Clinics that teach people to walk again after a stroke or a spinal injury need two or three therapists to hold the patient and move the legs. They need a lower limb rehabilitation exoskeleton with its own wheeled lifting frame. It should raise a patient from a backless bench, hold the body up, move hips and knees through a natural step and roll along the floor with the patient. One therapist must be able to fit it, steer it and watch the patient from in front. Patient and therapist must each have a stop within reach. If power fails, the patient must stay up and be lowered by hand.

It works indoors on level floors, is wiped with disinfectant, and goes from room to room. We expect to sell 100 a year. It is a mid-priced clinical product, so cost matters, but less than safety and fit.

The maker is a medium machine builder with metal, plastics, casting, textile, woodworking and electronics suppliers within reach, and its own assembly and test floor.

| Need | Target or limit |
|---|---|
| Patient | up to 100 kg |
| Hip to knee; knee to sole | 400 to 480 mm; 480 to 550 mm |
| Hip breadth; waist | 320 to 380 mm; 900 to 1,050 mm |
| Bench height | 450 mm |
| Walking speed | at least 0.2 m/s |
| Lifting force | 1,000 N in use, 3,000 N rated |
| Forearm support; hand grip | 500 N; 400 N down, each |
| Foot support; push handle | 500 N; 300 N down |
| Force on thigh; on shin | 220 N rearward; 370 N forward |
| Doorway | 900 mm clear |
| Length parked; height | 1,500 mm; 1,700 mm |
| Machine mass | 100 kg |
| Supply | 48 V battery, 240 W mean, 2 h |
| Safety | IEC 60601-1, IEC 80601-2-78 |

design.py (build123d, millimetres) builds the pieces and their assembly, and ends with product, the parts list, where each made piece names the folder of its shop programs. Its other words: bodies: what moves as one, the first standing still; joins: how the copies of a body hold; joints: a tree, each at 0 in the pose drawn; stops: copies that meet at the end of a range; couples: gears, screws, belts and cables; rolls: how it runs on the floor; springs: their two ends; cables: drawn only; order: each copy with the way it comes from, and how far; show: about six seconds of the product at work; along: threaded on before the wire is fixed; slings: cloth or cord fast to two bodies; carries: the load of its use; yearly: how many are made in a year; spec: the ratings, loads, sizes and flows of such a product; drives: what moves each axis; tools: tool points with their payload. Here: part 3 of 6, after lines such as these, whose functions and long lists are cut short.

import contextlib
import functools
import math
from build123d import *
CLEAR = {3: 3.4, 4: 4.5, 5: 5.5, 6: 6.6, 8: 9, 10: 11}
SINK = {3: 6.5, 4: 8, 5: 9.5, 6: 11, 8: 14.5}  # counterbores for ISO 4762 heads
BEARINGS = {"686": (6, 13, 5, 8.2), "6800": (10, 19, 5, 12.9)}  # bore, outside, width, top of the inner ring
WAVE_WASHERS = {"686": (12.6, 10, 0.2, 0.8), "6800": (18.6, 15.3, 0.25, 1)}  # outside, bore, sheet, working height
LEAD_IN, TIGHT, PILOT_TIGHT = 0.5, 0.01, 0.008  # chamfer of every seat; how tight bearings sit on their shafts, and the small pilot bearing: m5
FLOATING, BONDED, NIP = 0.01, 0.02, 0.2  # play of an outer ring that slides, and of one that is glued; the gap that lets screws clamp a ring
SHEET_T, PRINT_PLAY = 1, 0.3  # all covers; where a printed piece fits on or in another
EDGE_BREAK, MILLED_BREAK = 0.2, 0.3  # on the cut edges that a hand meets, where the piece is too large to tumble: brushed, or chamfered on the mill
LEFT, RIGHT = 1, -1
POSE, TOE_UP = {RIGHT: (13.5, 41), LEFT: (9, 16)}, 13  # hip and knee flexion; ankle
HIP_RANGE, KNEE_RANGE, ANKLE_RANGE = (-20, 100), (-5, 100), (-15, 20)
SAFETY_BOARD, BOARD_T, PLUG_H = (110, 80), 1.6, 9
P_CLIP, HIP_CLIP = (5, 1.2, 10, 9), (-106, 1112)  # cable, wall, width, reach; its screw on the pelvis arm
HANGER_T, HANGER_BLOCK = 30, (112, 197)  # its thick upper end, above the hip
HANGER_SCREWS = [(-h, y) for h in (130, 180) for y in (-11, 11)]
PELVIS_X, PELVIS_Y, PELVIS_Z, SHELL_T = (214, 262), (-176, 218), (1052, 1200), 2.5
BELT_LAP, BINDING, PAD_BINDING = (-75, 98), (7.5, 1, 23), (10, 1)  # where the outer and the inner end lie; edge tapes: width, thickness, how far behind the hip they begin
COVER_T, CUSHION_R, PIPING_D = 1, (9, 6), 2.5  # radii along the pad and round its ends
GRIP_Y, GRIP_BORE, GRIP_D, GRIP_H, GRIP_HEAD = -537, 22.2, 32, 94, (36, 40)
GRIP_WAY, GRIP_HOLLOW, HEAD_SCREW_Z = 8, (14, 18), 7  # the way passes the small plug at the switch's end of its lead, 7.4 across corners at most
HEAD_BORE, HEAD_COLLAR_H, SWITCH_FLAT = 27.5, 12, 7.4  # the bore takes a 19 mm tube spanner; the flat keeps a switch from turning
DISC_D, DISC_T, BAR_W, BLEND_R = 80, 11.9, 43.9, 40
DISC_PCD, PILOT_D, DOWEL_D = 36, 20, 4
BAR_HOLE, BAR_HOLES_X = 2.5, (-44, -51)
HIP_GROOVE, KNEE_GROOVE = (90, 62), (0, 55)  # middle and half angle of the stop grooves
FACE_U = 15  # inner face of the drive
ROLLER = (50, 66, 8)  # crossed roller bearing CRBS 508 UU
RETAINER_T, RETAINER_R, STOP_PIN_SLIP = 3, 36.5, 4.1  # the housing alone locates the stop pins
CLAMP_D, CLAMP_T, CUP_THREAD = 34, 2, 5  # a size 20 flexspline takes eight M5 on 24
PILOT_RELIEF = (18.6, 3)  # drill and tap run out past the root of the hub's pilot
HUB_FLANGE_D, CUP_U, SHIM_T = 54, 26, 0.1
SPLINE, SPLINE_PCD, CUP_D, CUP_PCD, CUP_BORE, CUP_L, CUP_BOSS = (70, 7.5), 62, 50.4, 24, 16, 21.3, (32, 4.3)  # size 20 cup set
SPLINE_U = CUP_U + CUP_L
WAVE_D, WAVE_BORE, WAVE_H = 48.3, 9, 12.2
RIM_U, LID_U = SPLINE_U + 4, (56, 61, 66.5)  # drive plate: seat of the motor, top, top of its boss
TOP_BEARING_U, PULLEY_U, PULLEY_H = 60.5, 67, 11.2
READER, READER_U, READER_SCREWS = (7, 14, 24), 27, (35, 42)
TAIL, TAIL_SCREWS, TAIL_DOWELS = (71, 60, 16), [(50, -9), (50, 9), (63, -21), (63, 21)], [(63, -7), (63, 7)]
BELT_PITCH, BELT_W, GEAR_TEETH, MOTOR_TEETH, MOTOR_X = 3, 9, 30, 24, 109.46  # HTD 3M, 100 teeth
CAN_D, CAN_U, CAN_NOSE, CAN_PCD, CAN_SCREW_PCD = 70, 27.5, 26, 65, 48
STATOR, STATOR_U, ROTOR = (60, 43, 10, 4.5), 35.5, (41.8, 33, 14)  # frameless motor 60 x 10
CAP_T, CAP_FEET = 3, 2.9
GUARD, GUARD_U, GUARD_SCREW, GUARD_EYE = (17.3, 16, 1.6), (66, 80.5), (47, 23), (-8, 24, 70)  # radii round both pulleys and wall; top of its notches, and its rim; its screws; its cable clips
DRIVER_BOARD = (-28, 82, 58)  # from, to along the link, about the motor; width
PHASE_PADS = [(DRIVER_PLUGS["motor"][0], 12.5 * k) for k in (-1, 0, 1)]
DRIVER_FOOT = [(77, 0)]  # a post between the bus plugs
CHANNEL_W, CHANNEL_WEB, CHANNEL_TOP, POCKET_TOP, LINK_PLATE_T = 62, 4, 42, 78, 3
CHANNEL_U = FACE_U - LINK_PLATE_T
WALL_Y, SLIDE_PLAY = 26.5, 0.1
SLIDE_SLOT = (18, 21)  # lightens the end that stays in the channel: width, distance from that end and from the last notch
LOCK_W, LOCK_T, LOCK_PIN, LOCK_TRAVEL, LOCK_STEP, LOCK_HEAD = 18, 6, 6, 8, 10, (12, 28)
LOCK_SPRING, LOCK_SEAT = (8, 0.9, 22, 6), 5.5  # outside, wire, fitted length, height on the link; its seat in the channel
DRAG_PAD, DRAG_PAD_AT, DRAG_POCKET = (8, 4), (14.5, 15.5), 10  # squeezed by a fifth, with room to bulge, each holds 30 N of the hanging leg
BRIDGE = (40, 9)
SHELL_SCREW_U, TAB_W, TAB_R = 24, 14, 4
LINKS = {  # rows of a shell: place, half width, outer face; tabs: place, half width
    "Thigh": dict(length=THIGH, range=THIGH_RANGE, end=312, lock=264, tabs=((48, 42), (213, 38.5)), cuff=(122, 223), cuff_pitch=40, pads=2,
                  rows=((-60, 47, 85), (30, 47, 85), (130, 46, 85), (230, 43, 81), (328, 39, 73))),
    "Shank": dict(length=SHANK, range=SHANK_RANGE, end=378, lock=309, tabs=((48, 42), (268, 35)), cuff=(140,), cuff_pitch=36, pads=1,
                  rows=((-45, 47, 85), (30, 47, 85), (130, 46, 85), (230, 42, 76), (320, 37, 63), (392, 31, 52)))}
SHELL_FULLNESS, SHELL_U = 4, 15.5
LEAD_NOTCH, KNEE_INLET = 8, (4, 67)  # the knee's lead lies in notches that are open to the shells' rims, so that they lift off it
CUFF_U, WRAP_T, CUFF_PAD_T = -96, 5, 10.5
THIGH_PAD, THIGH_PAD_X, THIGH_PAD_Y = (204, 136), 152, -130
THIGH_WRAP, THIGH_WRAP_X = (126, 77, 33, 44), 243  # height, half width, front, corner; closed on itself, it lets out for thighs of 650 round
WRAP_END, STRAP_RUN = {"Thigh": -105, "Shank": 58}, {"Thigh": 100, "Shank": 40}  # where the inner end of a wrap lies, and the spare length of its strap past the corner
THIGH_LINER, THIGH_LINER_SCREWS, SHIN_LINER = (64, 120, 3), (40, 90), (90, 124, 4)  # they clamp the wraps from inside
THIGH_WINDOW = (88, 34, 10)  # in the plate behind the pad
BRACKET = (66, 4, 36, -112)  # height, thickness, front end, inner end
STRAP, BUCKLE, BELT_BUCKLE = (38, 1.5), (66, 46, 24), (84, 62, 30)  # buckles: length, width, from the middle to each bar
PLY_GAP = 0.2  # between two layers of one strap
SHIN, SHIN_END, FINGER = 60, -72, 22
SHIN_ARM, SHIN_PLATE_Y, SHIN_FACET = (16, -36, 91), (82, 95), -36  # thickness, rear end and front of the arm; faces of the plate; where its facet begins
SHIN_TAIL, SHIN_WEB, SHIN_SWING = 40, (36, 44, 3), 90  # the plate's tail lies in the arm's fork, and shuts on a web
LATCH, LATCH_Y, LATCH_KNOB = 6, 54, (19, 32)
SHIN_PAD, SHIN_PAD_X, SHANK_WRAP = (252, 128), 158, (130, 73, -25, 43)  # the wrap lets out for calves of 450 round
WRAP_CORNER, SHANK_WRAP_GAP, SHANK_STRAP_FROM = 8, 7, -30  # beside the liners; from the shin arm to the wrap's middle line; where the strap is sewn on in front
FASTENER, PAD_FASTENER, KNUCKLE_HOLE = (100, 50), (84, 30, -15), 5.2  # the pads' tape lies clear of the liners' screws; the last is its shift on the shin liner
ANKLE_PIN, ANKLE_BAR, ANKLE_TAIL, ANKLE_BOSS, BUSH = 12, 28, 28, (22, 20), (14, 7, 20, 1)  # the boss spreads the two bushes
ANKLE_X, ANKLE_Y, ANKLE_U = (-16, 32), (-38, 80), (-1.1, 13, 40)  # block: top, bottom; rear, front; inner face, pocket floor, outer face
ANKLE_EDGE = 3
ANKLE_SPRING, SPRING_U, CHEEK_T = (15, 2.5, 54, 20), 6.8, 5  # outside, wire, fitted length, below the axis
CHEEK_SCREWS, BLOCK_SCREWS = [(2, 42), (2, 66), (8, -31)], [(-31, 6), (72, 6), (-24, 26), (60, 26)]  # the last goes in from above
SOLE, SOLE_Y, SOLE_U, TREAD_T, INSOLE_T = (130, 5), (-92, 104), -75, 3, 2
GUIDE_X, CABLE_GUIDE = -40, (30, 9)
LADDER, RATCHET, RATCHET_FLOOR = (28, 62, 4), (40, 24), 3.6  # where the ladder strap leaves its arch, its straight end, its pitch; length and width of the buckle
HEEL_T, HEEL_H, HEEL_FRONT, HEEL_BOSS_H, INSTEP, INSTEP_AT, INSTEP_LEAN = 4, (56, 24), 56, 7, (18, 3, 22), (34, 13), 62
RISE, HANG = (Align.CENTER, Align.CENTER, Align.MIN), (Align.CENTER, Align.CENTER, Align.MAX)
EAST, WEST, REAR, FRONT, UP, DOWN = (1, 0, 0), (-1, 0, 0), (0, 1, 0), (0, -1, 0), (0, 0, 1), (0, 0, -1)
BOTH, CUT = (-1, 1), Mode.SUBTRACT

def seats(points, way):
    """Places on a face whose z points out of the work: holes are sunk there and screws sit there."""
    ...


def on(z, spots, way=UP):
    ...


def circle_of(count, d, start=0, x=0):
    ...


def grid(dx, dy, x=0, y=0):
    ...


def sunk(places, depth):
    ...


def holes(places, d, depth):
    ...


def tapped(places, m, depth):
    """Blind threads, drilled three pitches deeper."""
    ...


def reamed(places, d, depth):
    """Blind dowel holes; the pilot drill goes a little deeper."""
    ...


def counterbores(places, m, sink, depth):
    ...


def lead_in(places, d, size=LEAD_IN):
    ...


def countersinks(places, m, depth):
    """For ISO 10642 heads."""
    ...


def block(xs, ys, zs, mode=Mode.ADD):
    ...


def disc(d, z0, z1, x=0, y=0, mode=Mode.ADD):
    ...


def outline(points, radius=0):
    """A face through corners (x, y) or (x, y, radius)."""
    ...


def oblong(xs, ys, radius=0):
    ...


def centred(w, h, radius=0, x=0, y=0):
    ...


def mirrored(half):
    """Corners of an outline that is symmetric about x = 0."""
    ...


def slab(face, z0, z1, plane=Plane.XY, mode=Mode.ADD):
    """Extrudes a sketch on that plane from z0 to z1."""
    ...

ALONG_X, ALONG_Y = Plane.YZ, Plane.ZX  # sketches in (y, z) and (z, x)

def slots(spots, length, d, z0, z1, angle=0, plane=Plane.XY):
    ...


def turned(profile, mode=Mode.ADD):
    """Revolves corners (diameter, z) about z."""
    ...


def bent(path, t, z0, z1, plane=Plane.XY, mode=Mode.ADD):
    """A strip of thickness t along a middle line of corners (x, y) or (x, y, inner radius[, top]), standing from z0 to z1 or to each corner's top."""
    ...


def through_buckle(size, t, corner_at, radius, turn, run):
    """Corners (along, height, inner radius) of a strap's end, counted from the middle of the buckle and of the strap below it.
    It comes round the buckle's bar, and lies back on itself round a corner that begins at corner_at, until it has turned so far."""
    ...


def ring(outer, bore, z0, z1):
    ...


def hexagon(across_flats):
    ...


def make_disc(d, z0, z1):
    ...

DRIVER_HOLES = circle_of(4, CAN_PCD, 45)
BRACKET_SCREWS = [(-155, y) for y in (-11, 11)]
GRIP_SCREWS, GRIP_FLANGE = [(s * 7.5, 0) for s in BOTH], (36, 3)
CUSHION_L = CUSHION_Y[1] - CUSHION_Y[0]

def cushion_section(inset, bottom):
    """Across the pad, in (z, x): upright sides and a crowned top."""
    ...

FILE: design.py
def side_seam():
    """x and z of the piping along the pad's shoulder."""
    shoulder = cushion_section(0.2 - PIPING_D / 2, 0).edges().filter_by(GeomType.CIRCLE).sort_by(Axis.Y)[-1] @ 0.5
    return shoulder.Y, shoulder.X


def make_side_piping():
    return make_disc(PIPING_D, CUSHION_R[1] - CUSHION_L / 2, CUSHION_L / 2 - CUSHION_R[1])


def make_grip_post():
    top, (bore, floor) = GRIP_FLANGE[1] + GRIP_H + 12, GRIP_HOLLOW
    with BuildPart() as post:
        turned([(GRIP_WAY, 0), (GRIP_FLANGE[0], 0), GRIP_FLANGE, (GRIP_BORE, GRIP_FLANGE[1]), (GRIP_BORE, top - 1), (GRIP_BORE - 2, top), (bore, top), (bore, floor), (GRIP_WAY, floor)])
        tapped(on(0, GRIP_SCREWS, DOWN), 4, 12)
        holes(seats([(0, GRIP_BORE / 2, GRIP_FLANGE[1] + GRIP_H + HEAD_SCREW_Z)], REAR), 3, GRIP_BORE / 2)
    return post.part


def make_grip():
    d, h = GRIP_D, GRIP_H
    with BuildPart() as grip:
        turned([(GRIP_BORE, 0), (d + 1, 0), (d + 1, 10), (d - 1, 10), (d + 2, 13), (d + 2, 16), (d - 1, 18), (d, 42), (d, 66), (d - 2, 68), (d - 1, h - 12), (d + 2, h - 10), (d + 2, h), (GRIP_BORE, h)])
    return grip.part


def make_grip_head():
    d, h = GRIP_HEAD
    with BuildPart() as head:
        turned([(HEAD_BORE, 0), (d - 2, 0), (d, 3), (d, h, 9), (16.2, h), (16.2, h - 3), (HEAD_BORE, h - 3)])
        block((SWITCH_FLAT + 0.1, 9), (-5, 5), (h - 3, h))
        counterbores(seats([(0, d / 2, HEAD_SCREW_Z)], REAR), 3, 2.5, d / 2)
    return head.part


def make_head_collar():
    """Centres the head on the post, once the switch's nut is tight."""
    with BuildPart() as collar:
        disc(HEAD_BORE - PRINT_PLAY, 0, HEAD_COLLAR_H)
        disc(GRIP_BORE + PRINT_PLAY, 0, HEAD_COLLAR_H, mode=CUT)
        holes(seats([(0, HEAD_BORE / 2, HEAD_SCREW_Z)], REAR), CLEAR[3], HEAD_BORE / 2)
    return collar.part


def make_grip_switch(top):
    with BuildPart() as switch:
        turned([(0, -22), (14.5, -22), (14.5, -9), (16, -9), (16, 0), (19, 0)] + top)
        block((SWITCH_FLAT, 8), (-8, 8), (-9, 0), CUT)
    return switch.part


# ================================================================ joint drive, four alike
DISC_SCREWS, HUB_DOWEL = circle_of(6, DISC_PCD), [(0, DISC_PCD / 2)]
RETAINER_SCREWS = circle_of(8, 2 * RETAINER_R, 22.5)
CUP_SCREWS, SPLINE_SCREWS = circle_of(8, CUP_PCD, 22.5), circle_of(12, SPLINE_PCD, 15)
CAN_SCREWS = circle_of(4, CAN_SCREW_PCD, 45)
STOP_ANGLE, STOP_PIN_U, STOP_PIN_L = 49, 8.5, 12  # two stop pins face each other across the axis; the housing has holes for either hand
STOP_SPOTS = {s: circle_of(2, 2 * RETAINER_R, s * STOP_ANGLE) for s in BOTH}
READER_X = 0.7 - DISC_D / 2  # a flat on the housing
WAVE_TOP = SPLINE_U + WAVE_H
PILOT_BEARING_U, CAP_BEARING_U, MAGNET_U = 25, CAN_U - 1, CAN_U - 3
BOARD_U = CAN_U - CAP_T - CAP_FEET - BOARD_T
SHAFT_TOP, SHAFT_D, FLAT, FLAT_FROM, SHAFT_COLLAR, ROTOR_COLLAR = PULLEY_U + PULLEY_H, 8, 3.5, PULLEY_U + 2, 12, 35
KEYWAY = (WAVE_BORE / 2 - 1.8, SPLINE_U + WAVE_H / 2, 8, 3)  # floor, middle, length, width: DIN 6885 key 3 x 3 x 8
LEAD_HOLE = [(24, 0)]
# Each fast shaft is located by its upper bearing, which is glued in; the lower one floats on a wave washer.
SEAT_686, SEAT_6800, CAP_SEAT = BEARINGS["686"][1] + FLOATING, BEARINGS["6800"][1] + BONDED, BEARINGS["6800"][1] + FLOATING
PILOT_FLOOR, CAP_FLOOR = PILOT_BEARING_U - WAVE_WASHERS["686"][3], CAP_BEARING_U - WAVE_WASHERS["6800"][3]
GUARD_SCREWS = [(GUARD_SCREW[0], s * GUARD_SCREW[1]) for s in BOTH]


def disc_and_bar(end, width, corner, blend):
    """A joint's disc, blended into a bar along x."""
    half = width / 2
    with BuildSketch() as face:
        Circle(DISC_D / 2)
        add(outline([(0, -half), (0, half), (end, half, corner), (end, -half, corner)]))
        fillet(face.vertices().filter_by(lambda v: 0 < abs(v.X) < DISC_D / 2 and abs(abs(v.Y) - half) < 0.01), blend)
    return face.sketch


def make_joint_housing():
    """The bearing's outer ring stands proud of its face, so that the retainer clamps it."""
    seat, face = FACE_U + ROLLER[2], FACE_U + NIP
    with BuildPart() as housing:
        slab(disc_and_bar(TAIL[0], TAIL[1], 6, 9), FACE_U, FACE_U + TAIL[2])
        disc(DISC_D, FACE_U, RIM_U)
        block((-DISC_D, READER_X), (-DISC_D, DISC_D), (FACE_U, RIM_U), CUT)
        turned([(0, FACE_U), (DISC_D + 2, FACE_U), (DISC_D + 2, face), (ROLLER[1] + 1, face), (ROLLER[1], face + LEAD_IN), (ROLLER[1], seat), (62, seat), (62, 30), (54, 30), (54, SPLINE_U), (SPLINE[0], SPLINE_U),
                (SPLINE[0], RIM_U - 1), (SPLINE[0] + 4.4, RIM_U - 1), (SPLINE[0] + 4.4, RIM_U), (0, RIM_U)], CUT)
        tapped(on(face, RETAINER_SCREWS, DOWN), 3, 6)
        reamed(on(face, STOP_SPOTS[LEFT] + STOP_SPOTS[RIGHT], DOWN), DOWEL_D, STOP_PIN_U + STOP_PIN_L - face)  # the pins are shut in between these floors and the disc's grooves
        tapped(on(SPLINE_U, SPLINE_SCREWS), 3, 7.5)
        holes(on(FACE_U, TAIL_SCREWS, DOWN), 6, TAIL[2])
        holes(on(FACE_U, TAIL_DOWELS, DOWN), DOWEL_D, TAIL[2])
        holes(seats([(READER_X, 0, READER_U)], WEST), 5.2, 12)
        tapped(seats([(READER_X, 0, u) for u in READER_SCREWS], WEST), 3, 6)
    return housing.part


def make_bearing_retainer():
    with BuildPart() as retainer:
        turned([(60, FACE_U - RETAINER_T), (DISC_D, FACE_U - RETAINER_T), (DISC_D, FACE_U), (60, FACE_U)])
        countersinks(on(FACE_U - RETAINER_T, RETAINER_SCREWS, DOWN), 3, RETAINER_T)
        holes(on(FACE_U, STOP_SPOTS[LEFT] + STOP_SPOTS[RIGHT]), STOP_PIN_SLIP, RETAINER_T)  # they back the stop pins under a blow
    return retainer.part


def make_output_hub():
    """A shim under its shoulder is picked so that the disc nips the bearing's inner ring by 0.02."""
    top, face, shoulder = CUP_U + 4, CUP_U - SHIM_T, FACE_U + ROLLER[2] + NIP
    neck, relief = PILOT_RELIEF[0], FACE_U - PILOT_RELIEF[1]
    with BuildPart() as hub:
        turned([(0, 9), (PILOT_D - 1.02, 9), (PILOT_D - 0.02, 9.5), (PILOT_D - 0.02, relief), (neck, relief), (neck, FACE_U),
                (ROLLER[0] - 1, FACE_U), (ROLLER[0] + TIGHT, FACE_U + LEAD_IN), (ROLLER[0] + TIGHT, shoulder), (HUB_FLANGE_D, shoulder), (HUB_FLANGE_D, face),
                (CUP_BORE, face), (CUP_BORE, top - 0.3), (CUP_BORE - 0.6, top), (SEAT_686 + 0.6, top), (SEAT_686, top - 0.3), (SEAT_686, PILOT_FLOOR), (10, PILOT_FLOOR), (10, PILOT_BEARING_U - 4), (0, PILOT_BEARING_U - 4)])
        holes(on(face, DISC_SCREWS), 5, face - FACE_U)
        holes(on(face, HUB_DOWEL), DOWEL_D, face - FACE_U)
        holes(on(face, CUP_SCREWS), CUP_THREAD, face - FACE_U)
    return hub.part


def make_friction_shim():
    """The flexspline's eight M5 screws hold 144 N m on bare metal; the shim keeps the aluminium hub from fretting as the torque reverses."""
    with BuildPart() as shim:
        disc(CUP_BOSS[0], 0, SHIM_T)
        holes(on(SHIM_T, [(0, 0)]), CUP_BORE + 0.2, SHIM_T)
        holes(on(SHIM_T, CUP_SCREWS), CLEAR[CUP_THREAD], SHIM_T)
    return shim.part


def make_circular_spline():
    with BuildPart() as spline:
        turned([(50.9, 0), (SPLINE[0] - 1, 0), (SPLINE[0], 0.5), (SPLINE[0], SPLINE[1] - 0.5), (SPLINE[0] - 1, SPLINE[1]), (50.9, SPLINE[1])])
        holes(on(SPLINE[1], SPLINE_SCREWS), 3.5, SPLINE[1])
    return spline.part


def make_flexspline():
    d, top = CUP_D, CUP_L + SPLINE[1]
    with BuildPart() as cup:
        turned([(CUP_BORE, 0), (CUP_BOSS[0], 0), (CUP_BOSS[0], 0.3), (d - 4.8, 0.3), (d - 0.6, 2.4), (d - 0.6, CUP_L - 0.6), (d, CUP_L), (d, top), (d - 1.8, top), (d - 1.8, 2.7), (d - 5.4, 0.9), (CUP_BOSS[0], 0.9), CUP_BOSS, (CUP_BORE, CUP_BOSS[1])])
        holes(on(CUP_BOSS[1], CUP_SCREWS), CLEAR[CUP_THREAD], CUP_BOSS[1])
    return cup.part


def make_wave_generator():
    with BuildPart() as plug:
        turned([(WAVE_BORE, 0), (WAVE_D, 0), (WAVE_D, 7.2), (44.5, 7.2), (44.5, 5), (39, 5), (39, 7.2), (20.9, 7.2), (20.9, WAVE_H), (WAVE_BORE, WAVE_H)])
        block((0, WAVE_BORE / 2 + 1.4), (-1.5, 1.5), (0, WAVE_H), CUT)
    return plug.part


def make_clamp_ring():
    with BuildPart() as washer:
        turned([(14, 0), (CLAMP_D, 0), (CLAMP_D, CLAMP_T), (14, CLAMP_T)])
        holes(on(CLAMP_T, CUP_SCREWS), CLEAR[CUP_THREAD], CLAMP_T)
    return washer.part


def pulley_end():
    """Upper end of both shafts: the 6800 journal and the pulley's seat."""
    return [(SHAFT_COLLAR, TOP_BEARING_U), (10 + TIGHT, TOP_BEARING_U), (10 + TIGHT, PULLEY_U - LEAD_IN), (9, PULLEY_U), (SHAFT_D, PULLEY_U), (SHAFT_D, SHAFT_TOP - LEAD_IN), (SHAFT_D - 1, SHAFT_TOP), (0, SHAFT_TOP)]


def make_input_shaft():
    low, journal = PILOT_BEARING_U, PILOT_BEARING_U + BEARINGS["686"][2]
    with BuildPart() as shaft:
        turned([(0, low), (5, low), (6 + PILOT_TIGHT, low + LEAD_IN), (6 + PILOT_TIGHT, journal), (8, journal), (8, SPLINE_U - 5), (WAVE_BORE, SPLINE_U - 4.5), (WAVE_BORE, SPLINE_U - 0.95), (7, SPLINE_U - 0.95), (7, SPLINE_U),
                (WAVE_BORE, SPLINE_U), (WAVE_BORE, WAVE_TOP), (SHAFT_COLLAR, WAVE_TOP)] + pulley_end())
        slots([(0, KEYWAY[1])], KEYWAY[2] - KEYWAY[3], KEYWAY[3], KEYWAY[0], WAVE_BORE, 90, ALONG_X)
        block((FLAT, SHAFT_D), (-SHAFT_D, SHAFT_D), (FLAT_FROM, SHAFT_TOP), CUT)
    return shaft.part


def make_key(wide, long):
    with BuildPart() as key:
        with BuildSketch(Plane.YZ):
            SlotOverall(long, wide, rotation=90)
        extrude(amount=wide)
    return key.part


def make_e_clip():
    with BuildPart() as clip:
        disc(14, 0, 0.9)
        disc(7, 0, 0.9, mode=CUT)
        block((0, 7), (-2.9, 2.9), (0, 0.9), CUT)
    return clip.part


def make_o_ring():
    with BuildPart() as seal:
        Torus(SPLINE[0] / 2 + 0.75, 0.75)
    return seal.part


def make_drive_plate():
    seat, top, boss = LID_U
    with BuildPart() as plate:
        disc(DISC_D, RIM_U + 0.2, top)
        slab(disc_and_bar(MOTOR_X + 28, 54, 10, 9), seat, top)
        disc(28, top, boss)
        turned([(0, RIM_U), (SPLINE[0] + 1.4, RIM_U), (SPLINE[0], RIM_U + 0.7), (SPLINE[0], SPLINE_U + SPLINE[1]), (54, SPLINE_U + SPLINE[1]), (54, seat), (24, seat), (24, TOP_BEARING_U - LEAD_IN), (SEAT_6800 + 1, TOP_BEARING_U - LEAD_IN),
                (SEAT_6800, TOP_BEARING_U), (SEAT_6800, boss - 1), (16, boss - 1), (16, boss), (0, boss)], CUT)
        holes(on(top, SPLINE_SCREWS), CLEAR[3], top - RIM_U)
        slots([(MOTOR_X - 0.5, 0)], 4, CAN_NOSE + 0.2, seat, top)  # the motor slides to tension the belt
        slots([(x + MOTOR_X - 0.5, y) for x, y in CAN_SCREWS], 4, CLEAR[4], seat, top)
        slab(centred(34, 30, 8, 66), seat, top, mode=CUT)
        holes(on(top, GUARD_SCREWS), 4, top - seat)
    return plate.part


def make_motor_can():
    seat, _, nose = LID_U
    floor, rim = seat - 5, STATOR_U + STATOR[2]
    with BuildPart() as can:
        turned([(STATOR[0] + 1.05, CAN_U), (CAN_D - 1, CAN_U), (CAN_D, CAN_U + 0.5), (CAN_D, seat - 1), (CAN_D - 2, seat), (CAN_NOSE, seat), (CAN_NOSE, nose - 0.5), (CAN_NOSE - 1, nose), (16, nose), (16, nose - 1),
                (SEAT_6800, nose - 1), (SEAT_6800, TOP_BEARING_U), (20, TOP_BEARING_U - 0.5), (20, floor), (STATOR[0] - 2, floor), (STATOR[0] - 2, rim), (STATOR[0] + 0.05, rim), (STATOR[0] + 0.05, CAN_U + 0.5)])
        holes(on(seat, CAN_SCREWS), 4, seat - floor)
        tapped(on(CAN_U, DRIVER_HOLES, DOWN), 3, 9.5)
    return can.part


def make_motor_cap():
    low = CAN_U - CAP_T
    with BuildPart() as cap:
        disc(CAN_D + 2, low, CAN_U)
        disc(STATOR[0], CAN_U, CAN_U + 1.5)
        disc(26, CAN_U, CAN_U + 4.5)
        for x, y in DRIVER_HOLES:
            disc(6.5, low - CAP_FEET, low, x, y)
        turned([(0, low), (15, low), (15, CAP_FLOOR), (CAP_SEAT, CAP_FLOOR), (CAP_SEAT, CAN_U + 4), (CAP_SEAT + 1, CAN_U + 4.5), (0, CAN_U + 4.5)], CUT)
        holes(on(CAN_U, DRIVER_HOLES), CLEAR[3], CAP_T + CAP_FEET)
        holes(on(CAN_U + 1.5, LEAD_HOLE), 7, CAP_T + 1.5)
    return cap.part


def make_stator():
    outer, inner, stack, ends = STATOR
    with BuildPart() as stator:
        turned([(inner, 0), (inner + 2.6, 0), (inner + 2.6, -ends, 1.5), (outer - 3.6, -ends, 1.5), (outer - 3.6, 0), (outer, 0), (outer, stack), (outer - 3.6, stack),
                (outer - 3.6, stack + ends, 1.5), (inner + 2.6, stack + ends, 1.5), (inner + 2.6, stack), (inner, stack)])
        with Locations((0, 0, stack / 2)), PolarLocations(inner / 2, 18):
            Box(2.4, 1.2, stack, mode=CUT)
    return stator.part


def make_rotor():
    outer, bore, long = ROTOR
    with BuildPart() as rotor:
        Cylinder(outer / 2, long)
        Hole(bore / 2)
        with PolarLocations(outer / 2, 20):
            Box(4, 0.5, long, mode=CUT)
    return rotor.part


def make_rotor_shaft():
    """Of aluminium: steel round the encoder's magnet would short its field."""
    low, journal, hub = MAGNET_U, CAP_BEARING_U + BEARINGS["6800"][2], ROTOR[1] - 0.03
    first, last = (STATOR_U + (STATOR[2] + s * ROTOR[2]) / 2 for s in BOTH)
    with BuildPart() as shaft:
        turned([(0, low + 2.5), (6.1, low + 2.5), (6.1, low), (9, low), (10 + TIGHT, low + LEAD_IN), (10 + TIGHT, journal), (SHAFT_COLLAR, journal), (SHAFT_COLLAR, first), (hub - 1, first), (hub, first + LEAD_IN), (hub, last), (ROTOR_COLLAR, last), (ROTOR_COLLAR, last + 1.5), (SHAFT_COLLAR, last + 1.5)] + pulley_end())
        block((FLAT, SHAFT_D), (-SHAFT_D, SHAFT_D), (FLAT_FROM, SHAFT_TOP), CUT)
    return shaft.part


def make_driver_board():
    with BuildPart() as board:
        slab(oblong(DRIVER_BOARD[:2], (-DRIVER_BOARD[2] / 2, DRIVER_BOARD[2] / 2)), 0, BOARD_T)
        holes(on(BOARD_T, DRIVER_HOLES + DRIVER_FOOT), 3.2, BOARD_T)
        holes(on(BOARD_T, PHASE_PADS), 1.6, BOARD_T)
    return board.part


def make_board_foot():
    with BuildPart() as foot:
        slab(hexagon(5.5), FACE_U - BOARD_U, 0)
        disc(3, FACE_U - BOARD_U, 0, mode=CUT)
    return foot.part


def pitch_radius(teeth):
    return teeth * BELT_PITCH / (2 * math.pi)


def make_pulley(teeth):
    """Hubless HTD 3M pulley, with its set screw between the teeth."""
    tip = pitch_radius(teeth) - 0.38
    with BuildPart() as pulley:
        with BuildSketch():
            Circle(tip)
            with PolarLocations(tip - 0.2, teeth):
                Circle(1.1, mode=CUT)
        extrude(amount=PULLEY_H)
        disc(2 * tip + 4, 0, 0.8)
        disc(2 * tip + 4, PULLEY_H - 0.8, PULLEY_H)
        disc(SHAFT_D, 0, PULLEY_H, mode=CUT)
        holes(seats([(tip, 0, PULLEY_H / 2)], EAST), 3, tip)
    return pulley.part


def round_the_pulleys(r1, r2):
    """The face inside a belt that runs round the gear's axis at the origin and round the motor's."""
    a = math.asin((r1 - r2) / MOTOR_X)
    p, q = (r1 * math.sin(a), r1 * math.cos(a)), (MOTOR_X + r2 * math.sin(a), r2 * math.cos(a))
    return Face(Wire([Edge.make_line(p, q), Edge.make_three_point_arc(q, (MOTOR_X + r2, 0), (q[0], -q[1])),
                      Edge.make_line((q[0], -q[1]), (p[0], -p[1])), Edge.make_three_point_arc((p[0], -p[1]), (-r1, 0), p)]))


def make_timing_belt():
    """Its back and cords; the teeth lie in the pulleys' grooves."""
    with BuildPart() as belt:
        for grow, mode in ((0.8, Mode.ADD), (-0.38, CUT)):
            slab(round_the_pulleys(pitch_radius(GEAR_TEETH) + grow, pitch_radius(MOTOR_TEETH) + grow), -BELT_W / 2, BELT_W / 2, mode=mode)
    return belt.part


def make_belt_guard():
    """A fence that keeps the cables off belt and pulleys, with a clip for one at each side. It stands on the drive plate, and its rim 2.3 above the pulleys takes a push on the shell."""
    (gear, motor, wall), (low, high), foot, (x, y, u) = GUARD, GUARD_U, LID_U[1], GUARD_EYE
    with BuildPart() as guard:
        slab(round_the_pulleys(gear + wall, motor + wall), foot, high)
        slab(centred(14, 2 * DISC_D, 0, MOTOR_X + min(CAN_SCREWS)[0]), foot, low, mode=CUT)  # over the motor's screws
        for s in BOTH:
            slab(centred(12, 12, 2, GUARD_SCREW[0], s * (GUARD_SCREW[1] - 1)), foot, foot + 2)
            slab(oblong((s * (y - 10), s * (y + 4)), (u - 4.5, u + 4.5), 2), x - 2.5, x + 2.5, ALONG_X)
            holes(seats([(x + 2.5, s * y, u)], EAST), 6, 5)
            block((x - 3, x + 3), (s * y, s * (y + 5)), (u - 1.3, u + 1.3), CUT)
        slab(round_the_pulleys(gear, motor), foot, high, mode=CUT)
        holes(on(foot + 2, GUARD_SCREWS), CLEAR[4], 2)
    return guard.part


def make_encoder_reader():
    with BuildPart() as reader:
        block((READER_X - READER[0], READER_X), (-READER[1] / 2, READER[1] / 2), (READER_U - 5, READER_U - 5 + READER[2]))
        with Locations(*seats([(READER_X, 0, READER_U)], EAST)):
            Cylinder(2.5, -READER_X - 30.5, align=RISE)
        holes(seats([(READER_X, 0, u) for u in READER_SCREWS], EAST), CLEAR[3], READER[0])
    return reader.part


# ================================================================ links
def joint_disc(length, groove, edge=0):
    """The disc that a drive turns on, with its bar toward -x and the grooves for the stop pins: the knee stops at -6 and 104, the hip at -21 and 103."""
    slab(disc_and_bar(-length, BAR_W, 5, BLEND_R), 0, DISC_T)
    if edge:
        chamfer(faces().filter_by(Axis.Z).edges(), edge)
    disc(DISC_D + 4, DISC_T - 0.5, DISC_T, mode=CUT)
    disc(HUB_FLANGE_D, 0, FACE_U)
    first, half = groove
    with BuildSketch() as grooves:
        for middle in (first, first + 180):
            SlotArc(Edge.make_circle(RETAINER_R, start_angle=middle - half, end_angle=middle + half), DOWEL_D + 0.4)
    slab(grooves.sketch, STOP_PIN_U - 0.3, DISC_T, mode=CUT)
    holes(on(FACE_U, [(0, 0)]), PILOT_D, FACE_U)
    lead_in(on(FACE_U, [(0, 0)]) + on(0, [(0, 0)], DOWN), PILOT_D)
    counterbores(on(0, DISC_SCREWS, DOWN), 5, 5, FACE_U)
    reamed(on(FACE_U, HUB_DOWEL), DOWEL_D, 7)
    holes(on(DISC_T, [(x, 0) for x in BAR_HOLES_X]), BAR_HOLE, DISC_T)


def make_hanger():
    with BuildPart() as hanger:
        joint_disc(HANGER_BLOCK[1], HIP_GROOVE)
        slab(outline([(-HANGER_BLOCK[0], -BAR_W / 2), (-HANGER_BLOCK[0], BAR_W / 2), (-HANGER_BLOCK[1], BAR_W / 2, 5), (-HANGER_BLOCK[1], -BAR_W / 2, 5)]), 0, HANGER_T)
        counterbores(on(0, HANGER_SCREWS, DOWN), 8, 8.5, HANGER_T)
        tapped(on(0, BRACKET_SCREWS, DOWN), 5, 13)
    return hanger.part


def slide_length(link):
    return LINKS[link]["range"][0] - POCKET_TOP - 4


def lock_comb(link):
    """A groove for the pressed lock pin, with a notch to each side for every length. Both flanks are square, and reach 4.6 past the seated pin's middle,
    so that no load along the leg pushes it out; its own round leads it into the next notch."""
    first, last = (LINKS[link]["lock"] - length for length in LINKS[link]["range"])
    floor = DISC_T - 5.4
    slots([((first + last) / 2, 0)], first - last - 1, LOCK_PIN + 0.8, floor, DISC_T)
    slots([(x, 0) for x in range(last, first + 1, LOCK_STEP)], 2 * LOCK_TRAVEL, LOCK_PIN + 0.1, floor, DISC_T, 90)
    start, end = SLIDE_SLOT[1] - slide_length(link), last - SLIDE_SLOT[1]
    slots([((start + end) / 2, 0)], end - start, SLIDE_SLOT[0], 0, DISC_T)


def make_thigh_slide():
    with BuildPart() as slide:
        joint_disc(slide_length("Thigh"), KNEE_GROOVE, MILLED_BREAK)
        lead_in(on(0, DISC_SCREWS, DOWN), SINK[5], MILLED_BREAK)
        lock_comb("Thigh")
    return slide.part


def make_shank_slide():
    half = [(-slide_length("Shank"), BAR_W / 2, 5), (-90, BAR_W / 2, 40), (-62, ANKLE_BAR / 2, 40), (ANKLE_TAIL, ANKLE_BAR / 2, 3)]
    with BuildPart() as slide:
        slab(outline(half + [(x, -y, r) for x, y, r in half[::-1]]), 0, DISC_T)
        chamfer(slide.faces().sort_by(Axis.Z)[0].edges(), MILLED_BREAK)
        lock_comb("Shank")
        disc(ANKLE_BOSS[0], 0, ANKLE_BOSS[1])
        holes(on(ANKLE_BOSS[1], [(0, 0)]), BUSH[0], ANKLE_BOSS[1])
        lead_in(on(ANKLE_BOSS[1], [(0, 0)]) + on(0, [(0, 0)], DOWN), BUSH[0])
        holes(seats([(GUIDE_X, ANKLE_BAR / 2, DISC_T / 2)], REAR), 3, ANKLE_BAR)
    return slide.part


def plate_screws(link):
    return [(x, s * WALL_Y) for x in (195, LINKS[link]["end"] - 8) for s in BOTH]


def bridge_screws(x=0):
    return grid(LOCK_W + 11, 2 * WALL_Y, x)


def drag_pads(link):
    """Under the feet of the lock's bridge, about the lock."""
    return [(s * DRAG_PAD_AT[0], s * DRAG_PAD_AT[1]) for s in BOTH[:LINKS[link]["pads"]]]


def cuff_screws(link):
    return [spot for x in LINKS[link]["cuff"] for spot in grid(LINKS[link]["cuff_pitch"], 2 * WALL_Y, x)]


def make_channel(link):
    half, size, high = CHANNEL_W / 2, LINKS[link], CHANNEL_U + CHANNEL_WEB
    side = [(CHANNEL_TOP, 14, 6), (CHANNEL_TOP + 14, half, 6), (size["end"], half, 2)]
    with BuildPart() as channel:
        slab(outline(side + [(x, -y, r) for x, y, r in side[::-1]]), -CHANNEL_WEB, CHANNEL_U)
        chamfer(channel.faces().sort_by(Axis.Z)[0].edges(), MILLED_BREAK)
        slab(centred(2 * (size["end"] - POCKET_TOP), BAR_W + SLIDE_PLAY, 5, size["end"]), 0, CHANNEL_U, mode=CUT)
        counterbores(on(-CHANNEL_WEB, TAIL_SCREWS, DOWN), 6, 6.5, high)
        holes(on(CHANNEL_U, TAIL_DOWELS), DOWEL_D, high)
        tapped(on(CHANNEL_U, plate_screws(link) + bridge_screws(size["lock"])), 4, 9.5)
        holes(on(CHANNEL_U, cuff_screws(link)), 5, high)
        for s in BOTH:
            holes(seats([(size["lock"], s * half, LOCK_SPRING[3])], (0, s, 0)), LOCK_SPRING[0] + 0.5, LOCK_SEAT)
    return channel.part


def make_link_plate(link):
    """Closes the channel; its four tabs carry the shell."""
    half, size, t = CHANNEL_W / 2, LINKS[link], LINK_PLATE_T
    middle = CHANNEL_U + t / 2
    with BuildPart() as plate:
        slab(oblong((CHANNEL_TOP - 6, size["end"]), (-half, half), 3), CHANNEL_U, FACE_U)
        disc(DISC_D + 3, CHANNEL_U, FACE_U, mode=CUT)
        for x, y in size["tabs"]:
            for s in BOTH if y - t - TAB_R < half + 1 else ():  # reliefs
                slab(centred(TAB_W + 2 * t, 20, 1, x, s * (y - t - TAB_R + 8.5)), CHANNEL_U, FACE_U, mode=CUT)
            bent([(t / 2 - y, SHELL_SCREW_U + 7), (t / 2 - y, middle, TAB_R), (y - t / 2, middle, TAB_R), (y - t / 2, SHELL_SCREW_U + 7)], t, x - TAB_W / 2, x + TAB_W / 2, ALONG_X)
            for s in BOTH:
                holes(seats([(x, s * y, SHELL_SCREW_U)], (0, s, 0)), 3, t)
        holes(on(FACE_U, TAIL_SCREWS), CLEAR[6], t)
        holes(on(FACE_U, TAIL_DOWELS + plate_screws(link) + bridge_screws(size["lock"])), CLEAR[4], t)
        holes(on(FACE_U, [(size["lock"] + x, y) for x, y in drag_pads(link)]), DRAG_POCKET, t)
        slots([(size["lock"], 0)], 2 * LOCK_TRAVEL, LOCK_PIN + 0.2, CHANNEL_U, FACE_U, 90)
    return plate.part


def make_thigh_channel():
    return make_channel("Thigh")


def make_shank_channel():
    return make_channel("Shank")


def make_thigh_link_plate():
    return make_link_plate("Thigh")


def make_shank_link_plate():
    return make_link_plate("Shank")


def make_lock_bar():
    """The button and its bar, about their middle height."""
    inner = CHANNEL_W / 2 + LOCK_TRAVEL
    outer, top = inner + LOCK_HEAD[0], FACE_U + LOCK_T
    with BuildPart() as bar:
        slab(oblong((-LOCK_W / 2, LOCK_W / 2), (-22, inner)), FACE_U, top)
        slab(outline(mirrored([(LOCK_W / 2, inner), (LOCK_W / 2, outer, 3)])), 0, LOCK_HEAD[1])
        holes(on(top, [(0, LOCK_TRAVEL)]), LOCK_PIN, LOCK_T)
        holes(seats([(0, inner, LOCK_SPRING[3])], FRONT), LOCK_SPRING[0] + 0.5, LOCK_SPRING[2] - LOCK_SEAT - LOCK_TRAVEL)
        holes(seats([(0, outer, LOCK_HEAD[1] - 4)], REAR), BAR_HOLE, LOCK_HEAD[0])
    return bar.part


def make_lock_bridge():
    with BuildPart() as bridge:
        slab(centred(BRIDGE[0], CHANNEL_W, 4), 0, BRIDGE[1])
        slab(centred(LOCK_W + SLIDE_PLAY, CHANNEL_W), 0, LOCK_T + SLIDE_PLAY, mode=CUT)
        holes(on(BRIDGE[1], bridge_screws()), CLEAR[4], BRIDGE[1])
    return bridge.part


def make_lock_spring():
    d, wire, length, _ = LOCK_SPRING
    return ring(d, d - 2 * wire, 0, length)


def shell_body(rows, wall):
    """A loft through full, open-sided sections; with a wall, the room inside it."""
    def section(x, half, top):
        half, high, base = half - wall, top - wall - SHELL_U, SHELL_U - bool(wall)
        turns = [math.pi * k / 16 for k in range(17)]
        reach = [(abs(math.cos(a)) ** SHELL_FULLNESS + abs(math.sin(a)) ** SHELL_FULLNESS) ** (-1 / SHELL_FULLNESS) for a in turns]
        points = [Vector(x, half * r * math.cos(a), base + (high + bool(wall)) * r * math.sin(a)) for a, r in zip(turns, reach)]
        return Wire([Edge.make_spline(points, [(0, 0, 1), (0, 0, -1)]), Edge.make_line(points[-1], points[0])])

    return Solid.make_loft([section(x - bool(wall) * (k == 0) + bool(wall) * (k == len(rows) - 1), half, top) for k, (x, half, top) in enumerate(rows)])


LEAD_CLIP_X = min(bridge_screws(LINKS["Thigh"]["lock"]))[0]
LEAD_EXIT = (LEAD_CLIP_X + P_CLIP[3], FACE_U + BRIDGE[1] + P_CLIP[1] + P_CLIP[0] / 2)


def lead_notch(x, u):
    """In the rear wall of a right shell, from the rim up to that place."""
    slots([(u / 2, x)], u, LEAD_NOTCH, -DISC_D, 0, 0, ALONG_Y)


@functools.cache
def right_shell(link):
    size, far = LINKS[link], 90
    first, last = size["rows"][0][0] - 5, size["rows"][-1][0] + 5
    with BuildPart() as shell:
        add(shell_body(size["rows"], 0))
        add(shell_body(size["rows"], SHELL_T), mode=CUT)
        if link == "Thigh":
            slab(outline([(first, 55), (-20, 55), (-27, 30, 20), (-57, -18, 22), (-42, -55), (first, -55)]), 0, far, mode=CUT)
            slab(outline([(0, first), (0, 32), (39, 32, 5), (41, -22, 6), (52, -30), (52, first)]), -far, far, ALONG_Y, CUT)  # the drive shows here
            lead_notch(*LEAD_EXIT)
        else:
            slab(outline([(first, 55), (-17, 55), (-22, 20, 30), (-40, -22, 18), (-24, -55), (first, -55)]), 0, far, mode=CUT)
            slab(outline([(0, first), (0, 5), (SHELL_U, 2), (20, -19, 12), (45, -24), (45, first)]), -far, far, ALONG_Y, CUT)
            lead_notch(*KNEE_INLET)
            holes(seats([(KNEE_INLET[0], -far, KNEE_INLET[1])], FRONT), 12, far)
            slab(outline([(0, last), (0, 335), (SHELL_U + 2, 345, 20), (34, 386, 25), (far, 391), (far, last)]), -far, far, ALONG_Y, CUT)
        slab(centred(2 * (LOCK_HEAD[1] + 1), LOCK_W + 2, 2, 0, size["lock"]), 0, far, ALONG_Y, CUT)
        for x, y in size["tabs"]:
            for s in BOTH:
                foot = seats([(x, s * y, SHELL_SCREW_U)], (0, s, 0))
                with Locations(*foot):
                    Cylinder(5.5, 3.5, align=RISE)
                holes(sunk(foot, -9), CLEAR[3], 9)
                holes(sunk(foot, -9), 6.2, 7)
    return shell.part


def make_thigh_shell_right():
    return right_shell("Thigh")


def make_thigh_shell_left():
    return mirror(right_shell("Thigh"), Plane.XZ)


def make_shank_shell_right():
    return right_shell("Shank")


def make_shank_shell_left():
    return mirror(right_shell("Shank"), Plane.XZ)


# ================================================================ cuffs: each about its middle height, so that it serves both legs
CUFF_PLATE_Y = THIGH_PAD_Y - BRACKET[1]

BRACKET_BOLTS, LINER_SCREWS = [(s * 20, CUFF_U) for s in BOTH], grid(*THIGH_LINER_SCREWS, 0, CUFF_U)
SHIN_ROOT = -CHANNEL_WEB - SHIN_ARM[0]
SHIN_PIN, LATCH_PIN = ((y, -CHANNEL_WEB - SHIN_ARM[0] / 2) for y in (SHIN_ARM[2] - SHIN_ARM[0] / 2, LATCH_Y))
SHIN_SCREWS = [(0, SHIN_END + 9)] + [(s * 18, SHIN_FACET - 10) for s in BOTH]  # the first goes through
SHANK_WRAP_FRONT = SHIN_PLATE_Y[0] - WRAP_T / 2
SHANK_CUFF_U = SHIN_ROOT - SHANK_WRAP_GAP - SHANK_WRAP[1]


def make_thigh_bracket():
    """Screwed to both walls of the channel."""
    high, t, front, end = BRACKET
    u, y = -CHANNEL_WEB - t / 2, CUFF_PLATE_Y - t / 2
    with BuildPart() as bracket:
        bent([(front, u), (y, u, TAB_R), (y, end)], t, -high / 2, high / 2, ALONG_X)
        slots(grid(LINKS["Thigh"]["cuff_pitch"], 2 * WALL_Y, 0, -7), 20, CLEAR[5], -CHANNEL_WEB - t, -CHANNEL_WEB, 90)
        holes(seats([(x, CUFF_PLATE_Y, z) for x, z in BRACKET_BOLTS + [spot for spot in LINER_SCREWS if spot[1] > end]], REAR), CLEAR[4], t)
    return bracket.part


def make_thigh_plate():
    rows = LINKS["Thigh"]["cuff"]
    with BuildPart() as plate:  # lies about the middle of its brackets
        slab(centred(THIGH_PAD[1] - 12, 165, 15, CUFF_U) - centred(*THIGH_WINDOW, CUFF_U), CUFF_PLATE_Y, THIGH_PAD_Y, ALONG_Y)
        holes(seats([(x + at - sum(rows) / 2, THIGH_PAD_Y, z) for at in rows for x, z in BRACKET_BOLTS + LINER_SCREWS], REAR), 4, BRACKET[1])
    return plate.part


def make_thigh_liner():
    high, wide, t = THIGH_LINER
    with BuildPart() as liner:
        slab(centred(wide, high, 10, CUFF_U), 0, t, ALONG_Y)
        countersinks(seats([(x, t, u) for x, u in LINER_SCREWS], REAR), 4, t)
    return liner.part


def make_cuff_pad(size):
    with BuildPart() as pad:
        slab(centred(size[1], size[0], 18), 0, CUFF_PAD_T, ALONG_Y)
    return pad.part


def make_pad_binding(size):
    """The tape that is bonded round a pad's edge."""
    w, t = PAD_BINDING
    with BuildPart() as tape:
        slab(centred(size[1], size[0], 18) - centred(size[1] - 2 * w, size[0] - 2 * w, 18 - w), 0, t, ALONG_Y)
    return tape.part


def make_thigh_pad():
    return make_cuff_pad(THIGH_PAD)


def make_thigh_pad_binding():
    return make_pad_binding(THIGH_PAD)


def make_shin_pad():
    return make_cuff_pad(SHIN_PAD)


def make_shin_pad_binding():
    return make_pad_binding(SHIN_PAD)


def wrap_flat(size):
    """Half of the straight between a wrap's two round corners."""
    return size[1] - size[3] - WRAP_T / 2 - 0.5


def wrap(size, fixed, lap, end):
    """A band that is screwed on at y = fixed; across from there its outer half lies so far inside the other, and runs on under it round the corner, to y = end."""
    high, half, free, round_off = size
    under = free + math.copysign(lap, fixed - free)
    bent([(free, wrap_flat(size)), (free, -half, round_off), (fixed, -half, WRAP_CORNER), (fixed, half, WRAP_CORNER), (under, half, round_off), (under, lap - half, round_off - lap), (end, lap - half)],
         WRAP_T, -high / 2, high / 2, ALONG_X)


def make_thigh_wrap():
    """Its ends still lap by 70 round a thigh of 650."""
    with BuildPart() as band:
        wrap(THIGH_WRAP, THIGH_PAD_Y + WRAP_T / 2, WRAP_T + PLY_GAP, WRAP_END["Thigh"])
        holes(seats([(s * (x + LINKS["Thigh"]["cuff"][1] - THIGH_WRAP_X), THIGH_PAD_Y, u - CUFF_U) for s in BOTH for x, u in LINER_SCREWS], FRONT), CLEAR[4], WRAP_T)
    return band.part


def make_thigh_wrap_binding():
    (_, half, front, corner), (w, t) = THIGH_WRAP, PAD_BINDING
    grow = (WRAP_T + t) / 2
    with BuildPart() as tape:
        bent([(front + grow, wrap_flat(THIGH_WRAP)), (front + grow, -half - grow, corner + WRAP_T), (THIGH_PAD_Y + WRAP_T + WRAP_CORNER, -half - grow)], t, -w / 2, w / 2, ALONG_X)
    return tape.part


def cuff_strap(size, start, facing_y, hand, turn, run):
    """From its sewn start round a corner of a wrap and a bar of the buckle, and back on itself. The buckle looks along facing_y; hand is the side of the corner."""
    (_, half, free, corner), t = size, STRAP[1]
    grow, radius = (WRAP_T + t) / 2, corner + WRAP_T + t / 2
    y = free + facing_y * grow
    end = [(y + facing_y * h, hand * a, *r) for a, h, *r in through_buckle(BUCKLE, t, half + grow - radius, radius, turn, run)]
    with BuildPart() as strap:
        bent(start + [(y, hand * (half + grow), corner + WRAP_T)] + end, t, -STRAP[0] / 2, STRAP[0] / 2, ALONG_X)
    return strap.part


def make_thigh_strap():
    """One of two, each pulled through its side of the buckle: together they let out by 190 or more."""
    return cuff_strap(THIGH_WRAP, [(THIGH_PAD_Y + 25, THIGH_WRAP[1] + (WRAP_T + STRAP[1]) / 2)], 1, 1, 90, STRAP_RUN["Thigh"])


def make_shin_arm():
    """Screwed to both walls of the channel; the shin plate swings in its fork."""
    (thick, rear, front), (floor, through, web) = SHIN_ARM, SHIN_WEB
    with BuildPart() as arm:
        slab(oblong((-SHIN / 2, SHIN / 2), (rear, front + 20), 6), SHIN_ROOT, -CHANNEL_WEB)
        slab(outline([(rear, SHIN_ROOT), (front, SHIN_ROOT, thick / 2), (front, -CHANNEL_WEB), (rear, -CHANNEL_WEB)]), -SHIN / 2, SHIN / 2, ALONG_X, Mode.INTERSECT)
        for start, top in ((floor, -CHANNEL_WEB - web), (through, -CHANNEL_WEB)):
            slab(oblong((-FINGER / 2, FINGER / 2), (start, front + 20), 3.2), SHIN_ROOT, top, mode=CUT)
        counterbores(on(SHIN_ROOT, grid(LINKS["Shank"]["cuff_pitch"], 2 * WALL_Y), DOWN), 5, 5.5, thick)
        holes(seats([(SHIN / 2, *SHIN_PIN)], EAST), KNUCKLE_HOLE, SHIN)
        holes(seats([(SHIN / 2, *LATCH_PIN)], EAST), LATCH, SHIN)
    return arm.part


def make_shin_plate():
    """Swings forward to take the leg, until its shoulders meet the fork; shut, the latch pin through its tail carries the knee's torque either way."""
    (back, face), front, tongue, shoulder, tip = SHIN_PLATE_Y, SHIN_ARM[2], FINGER / 2 - 0.1, SHIN_ROOT - 0.1, -CHANNEL_WEB - SHIN_WEB[2]
    with BuildPart() as plate:
        slab(outline([(back, SHIN_END, 1), (face, SHIN_END, 1), (face, SHIN_FACET), (front, shoulder), (back, shoulder)]), -SHIN / 2, SHIN / 2, ALONG_X)
        slab(outline([(back, SHIN_FACET), (front, SHIN_FACET), (front, -CHANNEL_WEB, 2), (LATCH_Y - 1, -CHANNEL_WEB), (SHIN_WEB[1] + 4, tip, 8.2), (SHIN_TAIL, tip, 1), (SHIN_TAIL, SHIN_ROOT, 2), (back, SHIN_ROOT, 8.2)]), -tongue, tongue, ALONG_X)
        holes(seats([(tongue, *SHIN_PIN)], EAST), KNUCKLE_HOLE, FINGER)
        holes(seats([(tongue, *LATCH_PIN)], EAST), LATCH, FINGER)
        through, *blind = seats([(x, back, u) for x, u in SHIN_SCREWS], FRONT)
        holes([through], 5, face - back)
        tapped(blind, 5, 8.5)
    return plate.part


def make_latch_pin():
    """A ball lock pin; the button in its knob frees the balls at its tip."""
    d, high = LATCH_KNOB
    with BuildPart() as pin:
        turned([(0, -SHIN - 7), (LATCH - 1.5, -SHIN - 7), (LATCH - 0.05, -SHIN - 5.5), (LATCH - 0.05, 0), (10, 0), (10, high - 12), (d, high - 10), (d, high - 2, 2), (7, high - 2), (7, high), (0, high)])
    return pin.part


def make_shin_liner():
    high, wide, t = SHIN_LINER
    with BuildPart() as liner:
        slab(centred(wide, high, 12, SHANK_CUFF_U), -t, 0, ALONG_Y)
        countersinks(seats([(x, -t, u) for x, u in SHIN_SCREWS], FRONT), 5, t)
    return liner.part


def make_shank_wrap():
    """Its ends still lap by 100 round a calf of 400."""
    with BuildPart() as band:
        wrap(SHANK_WRAP, SHANK_WRAP_FRONT, WRAP_T + STRAP[1], WRAP_END["Shank"])
        holes(seats([(x, SHIN_PLATE_Y[0], u - SHANK_CUFF_U) for x, u in SHIN_SCREWS], REAR), CLEAR[5], WRAP_T)
    return band.part


def make_shank_wrap_binding():
    (_, half, rear, corner), (w, t) = SHANK_WRAP, PAD_BINDING
    grow = (WRAP_T + t) / 2
    front = SHANK_WRAP_FRONT + grow
    with BuildPart() as tape:
        bent([(front, half - WRAP_CORNER - WRAP_T / 2), (front, -half - grow, WRAP_CORNER + WRAP_T), (rear - grow, -half - grow, corner + WRAP_T), (rear - grow, wrap_flat(SHANK_WRAP))], t, -w / 2, w / 2, ALONG_X)
    return tape.part


def make_shank_strap():
    """Sewn on the front of the wrap; it runs round the inner side, is pulled through the buckle behind the calf, and lets out by 100."""
    grow = (WRAP_T + STRAP[1]) / 2
    front = SHANK_WRAP_FRONT + grow
    return cuff_strap(SHANK_WRAP, [(front, SHANK_STRAP_FROM), (front, -SHANK_WRAP[1] - grow, WRAP_CORNER + WRAP_T)], -1, -1, 90, STRAP_RUN["Shank"])


def make_shank_buckle_strap():
    """Sewn on the outer side of the wrap, and back on itself round the buckle's other bar."""
    return cuff_strap(SHANK_WRAP, [(SHANK_WRAP_FRONT - WRAP_CORNER - WRAP_T, SHANK_WRAP[1] + (WRAP_T + STRAP[1]) / 2)], -1, 1, 75, 5)


def make_pad_fastener():
    """Hook tape, drawn closed: one half is bonded to a cuff's liner, the other to the pad, which comes off for washing."""
    with BuildPart() as tape:
        slab(centred(*PAD_FASTENER[:2], 4), 0, STRAP[1], ALONG_Y)
    return tape.part


def make_wrap_fastener():
    """Hook tape between the wrap's two ends, behind the calf; it holds at any overlap."""
    with BuildPart() as tape:
        slab(centred(*FASTENER[::-1], 4), 0, STRAP[1], ALONG_Y)
    return tape.part


# ================================================================ foot: about the ankle axis
HEEL_SCREWS = [(SOLE_Y[0] + 8, 0)] + [(10, s * (SOLE[0] / 2 - 8)) for s in BOTH]
BLOCK_SINK = 13
SENSOR_SPOTS, SENSOR_D = [(SOLE_Y[0] + 45, 0), (SOLE_Y[1] - 40, 0)], 20


def ankle_outline():
    (top, low), (rear, front) = ANKLE_X, ANKLE_Y
    return outline([(low, rear), (low, front), (top + 9, front, 4), (top + 4, front - 6, 4), (top + 4, 30, 6), (top, 24, 6), (top, rear + 12, 6), (top + 14, rear, 6)])


def ankle_stop(angle, x):
    """y of the stop face at height x, where the bar's edge lies when it leans by angle."""
    return ANKLE_BAR / 2 / math.cos(math.radians(angle)) - x * math.tan(math.radians(angle))


SPRING_START = ankle_stop(TOE_UP, ANKLE_SPRING[3] - ANKLE_SPRING[0] / 2)
SPRING_END = SPRING_START + ANKLE_SPRING[2]


def make_ankle_block(side):
    (top, low), (inner, floor, outer) = ANKLE_X, ANKLE_U
    down, up = -ANKLE_RANGE[0], ANKLE_RANGE[1]
    d, _, _, below = ANKLE_SPRING
    bed, recess = SPRING_U + d / 2 + 0.4, ANKLE_BOSS[1] - inner
    with BuildPart() as part:
        slab(ankle_outline(), inner, outer)
        chamfer(part.edges().group_by(Axis.Z)[-1], ANKLE_EDGE)
        slab(outline([(top, ankle_stop(up, top)), (-6, ankle_stop(up, -6)), (4, 19, 10), (low, 24), (low, -24), (4, -19, 10), (-6, -ankle_stop(down, -6)), (top, -ankle_stop(down, top))]), inner, floor, mode=CUT)
        slab(outline([(below + s * (d / 2 + 0.5), y, r) for s, y, r in ((-1, 8, 2.2), (1, 8, 2.2), (1, SPRING_END - 2.5, 0), (-1, SPRING_END - 2.5, 0))]), inner, bed, mode=CUT)
        slots([(below, SPRING_END - 2.5)], d, 5, inner, bed)  # corner reliefs
        disc(ANKLE_BOSS[0] + 1, inner, recess, mode=CUT)
        reamed(on(recess, [(0, 0)], DOWN), ANKLE_PIN, 13.5)
        tapped(on(inner, CHEEK_SCREWS, DOWN), 4, 9)
        tapped(seats([(low, y, u) for y, u in BLOCK_SCREWS[:-1]], EAST), 5, 10)
        counterbores(seats([(top, *BLOCK_SCREWS[-1])], WEST), 5, BLOCK_SINK, low - top)
    return part.part if side == RIGHT else mirror(part.part, Plane.XZ)


def make_ankle_block_right():
    return make_ankle_block(RIGHT)


def make_ankle_block_left():
    return make_ankle_block(LEFT)


def make_ankle_cheek():
    with BuildPart() as cheek:
        slab(ankle_outline(), -CHEEK_T / 2, CHEEK_T / 2)
        holes(on(CHEEK_T / 2, [(0, 0)]), ANKLE_PIN, CHEEK_T)
        holes(on(CHEEK_T / 2, CHEEK_SCREWS), CLEAR[4], CHEEK_T)
    return cheek.part


def make_cable_guide():
    """On the rear edge of the shank slide; the sole sensors' lead is pressed in through its slit."""
    long, deep = CABLE_GUIDE
    with BuildPart() as guide:
        slab(centred(long, DISC_T + 8, 2, 0, 4), 0, deep)
        holes(seats([(long / 2, DISC_T / 2 + 3, deep / 2)], EAST), 4.5, long)
        block((-long / 2, long / 2), (DISC_T / 2 + 3, DISC_T + 8), (deep / 2 - 0.75, deep / 2 + 0.75), CUT)
        counterbores(on(deep, [(0, 0)]), 3, 3, deep)
    return guide.part


def make_ankle_spring():
    d, wire, length, _ = ANKLE_SPRING
    return ring(d, d - 2 * wire, 0, length)


def sole_outline(inset=0, tab=True):
    """In (forward, outward), about the middle of the foot."""
    half, rear, front, out = SOLE[0] / 2 - inset, SOLE_Y[0] + inset, SOLE_Y[1] - inset, ANKLE_U[2] - 4 - SOLE_U
    heel = half - 8
    foot = outline([(rear, -half, heel), (front, -half, 20), (front, half, 20), (rear, half, heel)])
    return foot + oblong(ANKLE_Y, (0, out), 4) if tab else foot


def make_sole_plate():
    t = SOLE[1]
    with BuildPart() as sole:
        slab(sole_outline(), -t / 2, t / 2, ALONG_X)
        holes(seats([(t / 2, y, u - SOLE_U) for y, u in BLOCK_SCREWS[:-1]], EAST), CLEAR[5], t)
        holes(seats([(t / 2, BLOCK_SCREWS[-1][0], BLOCK_SCREWS[-1][1] - SOLE_U)], EAST), 5, t)
        holes(seats([(t / 2, y, u) for y, u in HEEL_SCREWS], EAST), 3, t)
    return sole.part


def make_tread():
    with BuildPart() as tread:
        slab(sole_outline(), -TREAD_T / 2, TREAD_T / 2, ALONG_X)
        holes(seats([(TREAD_T / 2, y, u - SOLE_U) for y, u in BLOCK_SCREWS], EAST), 10, TREAD_T)
    return tread.part


def make_insole():
    half, (heel, ball) = INSOLE_T / 2, (y for y, _ in SENSOR_SPOTS)
    with BuildPart() as insole:
        slab(sole_outline(HEEL_T + 0.5, False), -half, half, ALONG_X)
        holes(seats([(half, y, u) for y, u in SENSOR_SPOTS], EAST), SENSOR_D + 0.5, INSOLE_T)
        holes(seats([(half, y, u) for y, u in HEEL_SCREWS], EAST), 12, INSOLE_T)
        slab(outline([(heel - 1.5, -1.5), (ball, -1.5), (ball, 1.5), (heel + 1.5, 1.5), (heel + 1.5, SOLE[0]), (heel - 1.5, SOLE[0])]), -half, half, ALONG_X, CUT)  # way of the sensors' leads
    return insole.part


def make_heel_cup():
    """Stands on x = 0 and rises toward -x."""
    back, front = HEEL_H
    with BuildPart() as cup:
        slab(sole_outline(0, False) - sole_outline(HEEL_T, False), -back, 0, ALONG_X)
        slab(outline([(0, SOLE_Y[0]), (-back, SOLE_Y[0]), (-back, -35, 40), (-front, HEEL_FRONT - 8, 12), (0, HEEL_FRONT)]), -SOLE[0], SOLE[0], mode=Mode.INTERSECT)
        for high in (22, 33, 44):
            slots([(0, -high)], 42, 6, SOLE_Y[0] - 1, SOLE_Y[0] + 20, 0, ALONG_Y)
            slots([(-high + 4, -52)], 16, 6, -SOLE[0], SOLE[0], 90)
        slots([(-22, -8)], 18, 9, -SOLE[0], SOLE[0], 90)
        holes(on(SOLE[0], [(0, SENSOR_SPOTS[0][0])]), 7, 2 * SOLE[0])  # way of the sensors' leads
        with Locations(*seats([(0, y, u) for y, u in HEEL_SCREWS], WEST)):
            Cylinder(5, HEEL_BOSS_H, align=RISE)
        holes(seats([(0, y, u) for y, u in HEEL_SCREWS], EAST), CLEAR[3], HEEL_BOSS_H)
        holes(on(SOLE[0] / 2, [(-INSTEP_AT[1], INSTEP_AT[0])]), 4.2, SOLE[0])
    return cup.part


ARCH_HALF = SOLE[0] / 2 - HEEL_T - INSTEP[1] / 2  # the straps swing about z on their rivets, and arch toward +y
ARCH_R, ARCH_Y = ARCH_HALF - 6.5, INSTEP[2] + 0.5


def on_arch(turn):
    """On the middle line of the ladder strap, that far from its crown toward the middle of the body; x runs on along it, z outward."""
    return Pos(0, ARCH_Y, math.copysign(ARCH_HALF - ARCH_R, -turn)) * Rot(-turn, 0, 0) * Plane((0, ARCH_R, 0), DOWN, REAR).location


def past_arch(along, out=0):
    """(y, z) of a place by the ladder strap's straight end."""
    _, y, z = (on_arch(LADDER[0]) * Pos(along, 0, out)).position
    return y, z


RATCHET_AT = on_arch(LADDER[0]) * Pos(RATCHET[0] / 2, 0, -INSTEP[1] / 2 - RATCHET_FLOOR)
RATCHET_SCREW = on(0, [(-2, 0)], DOWN)
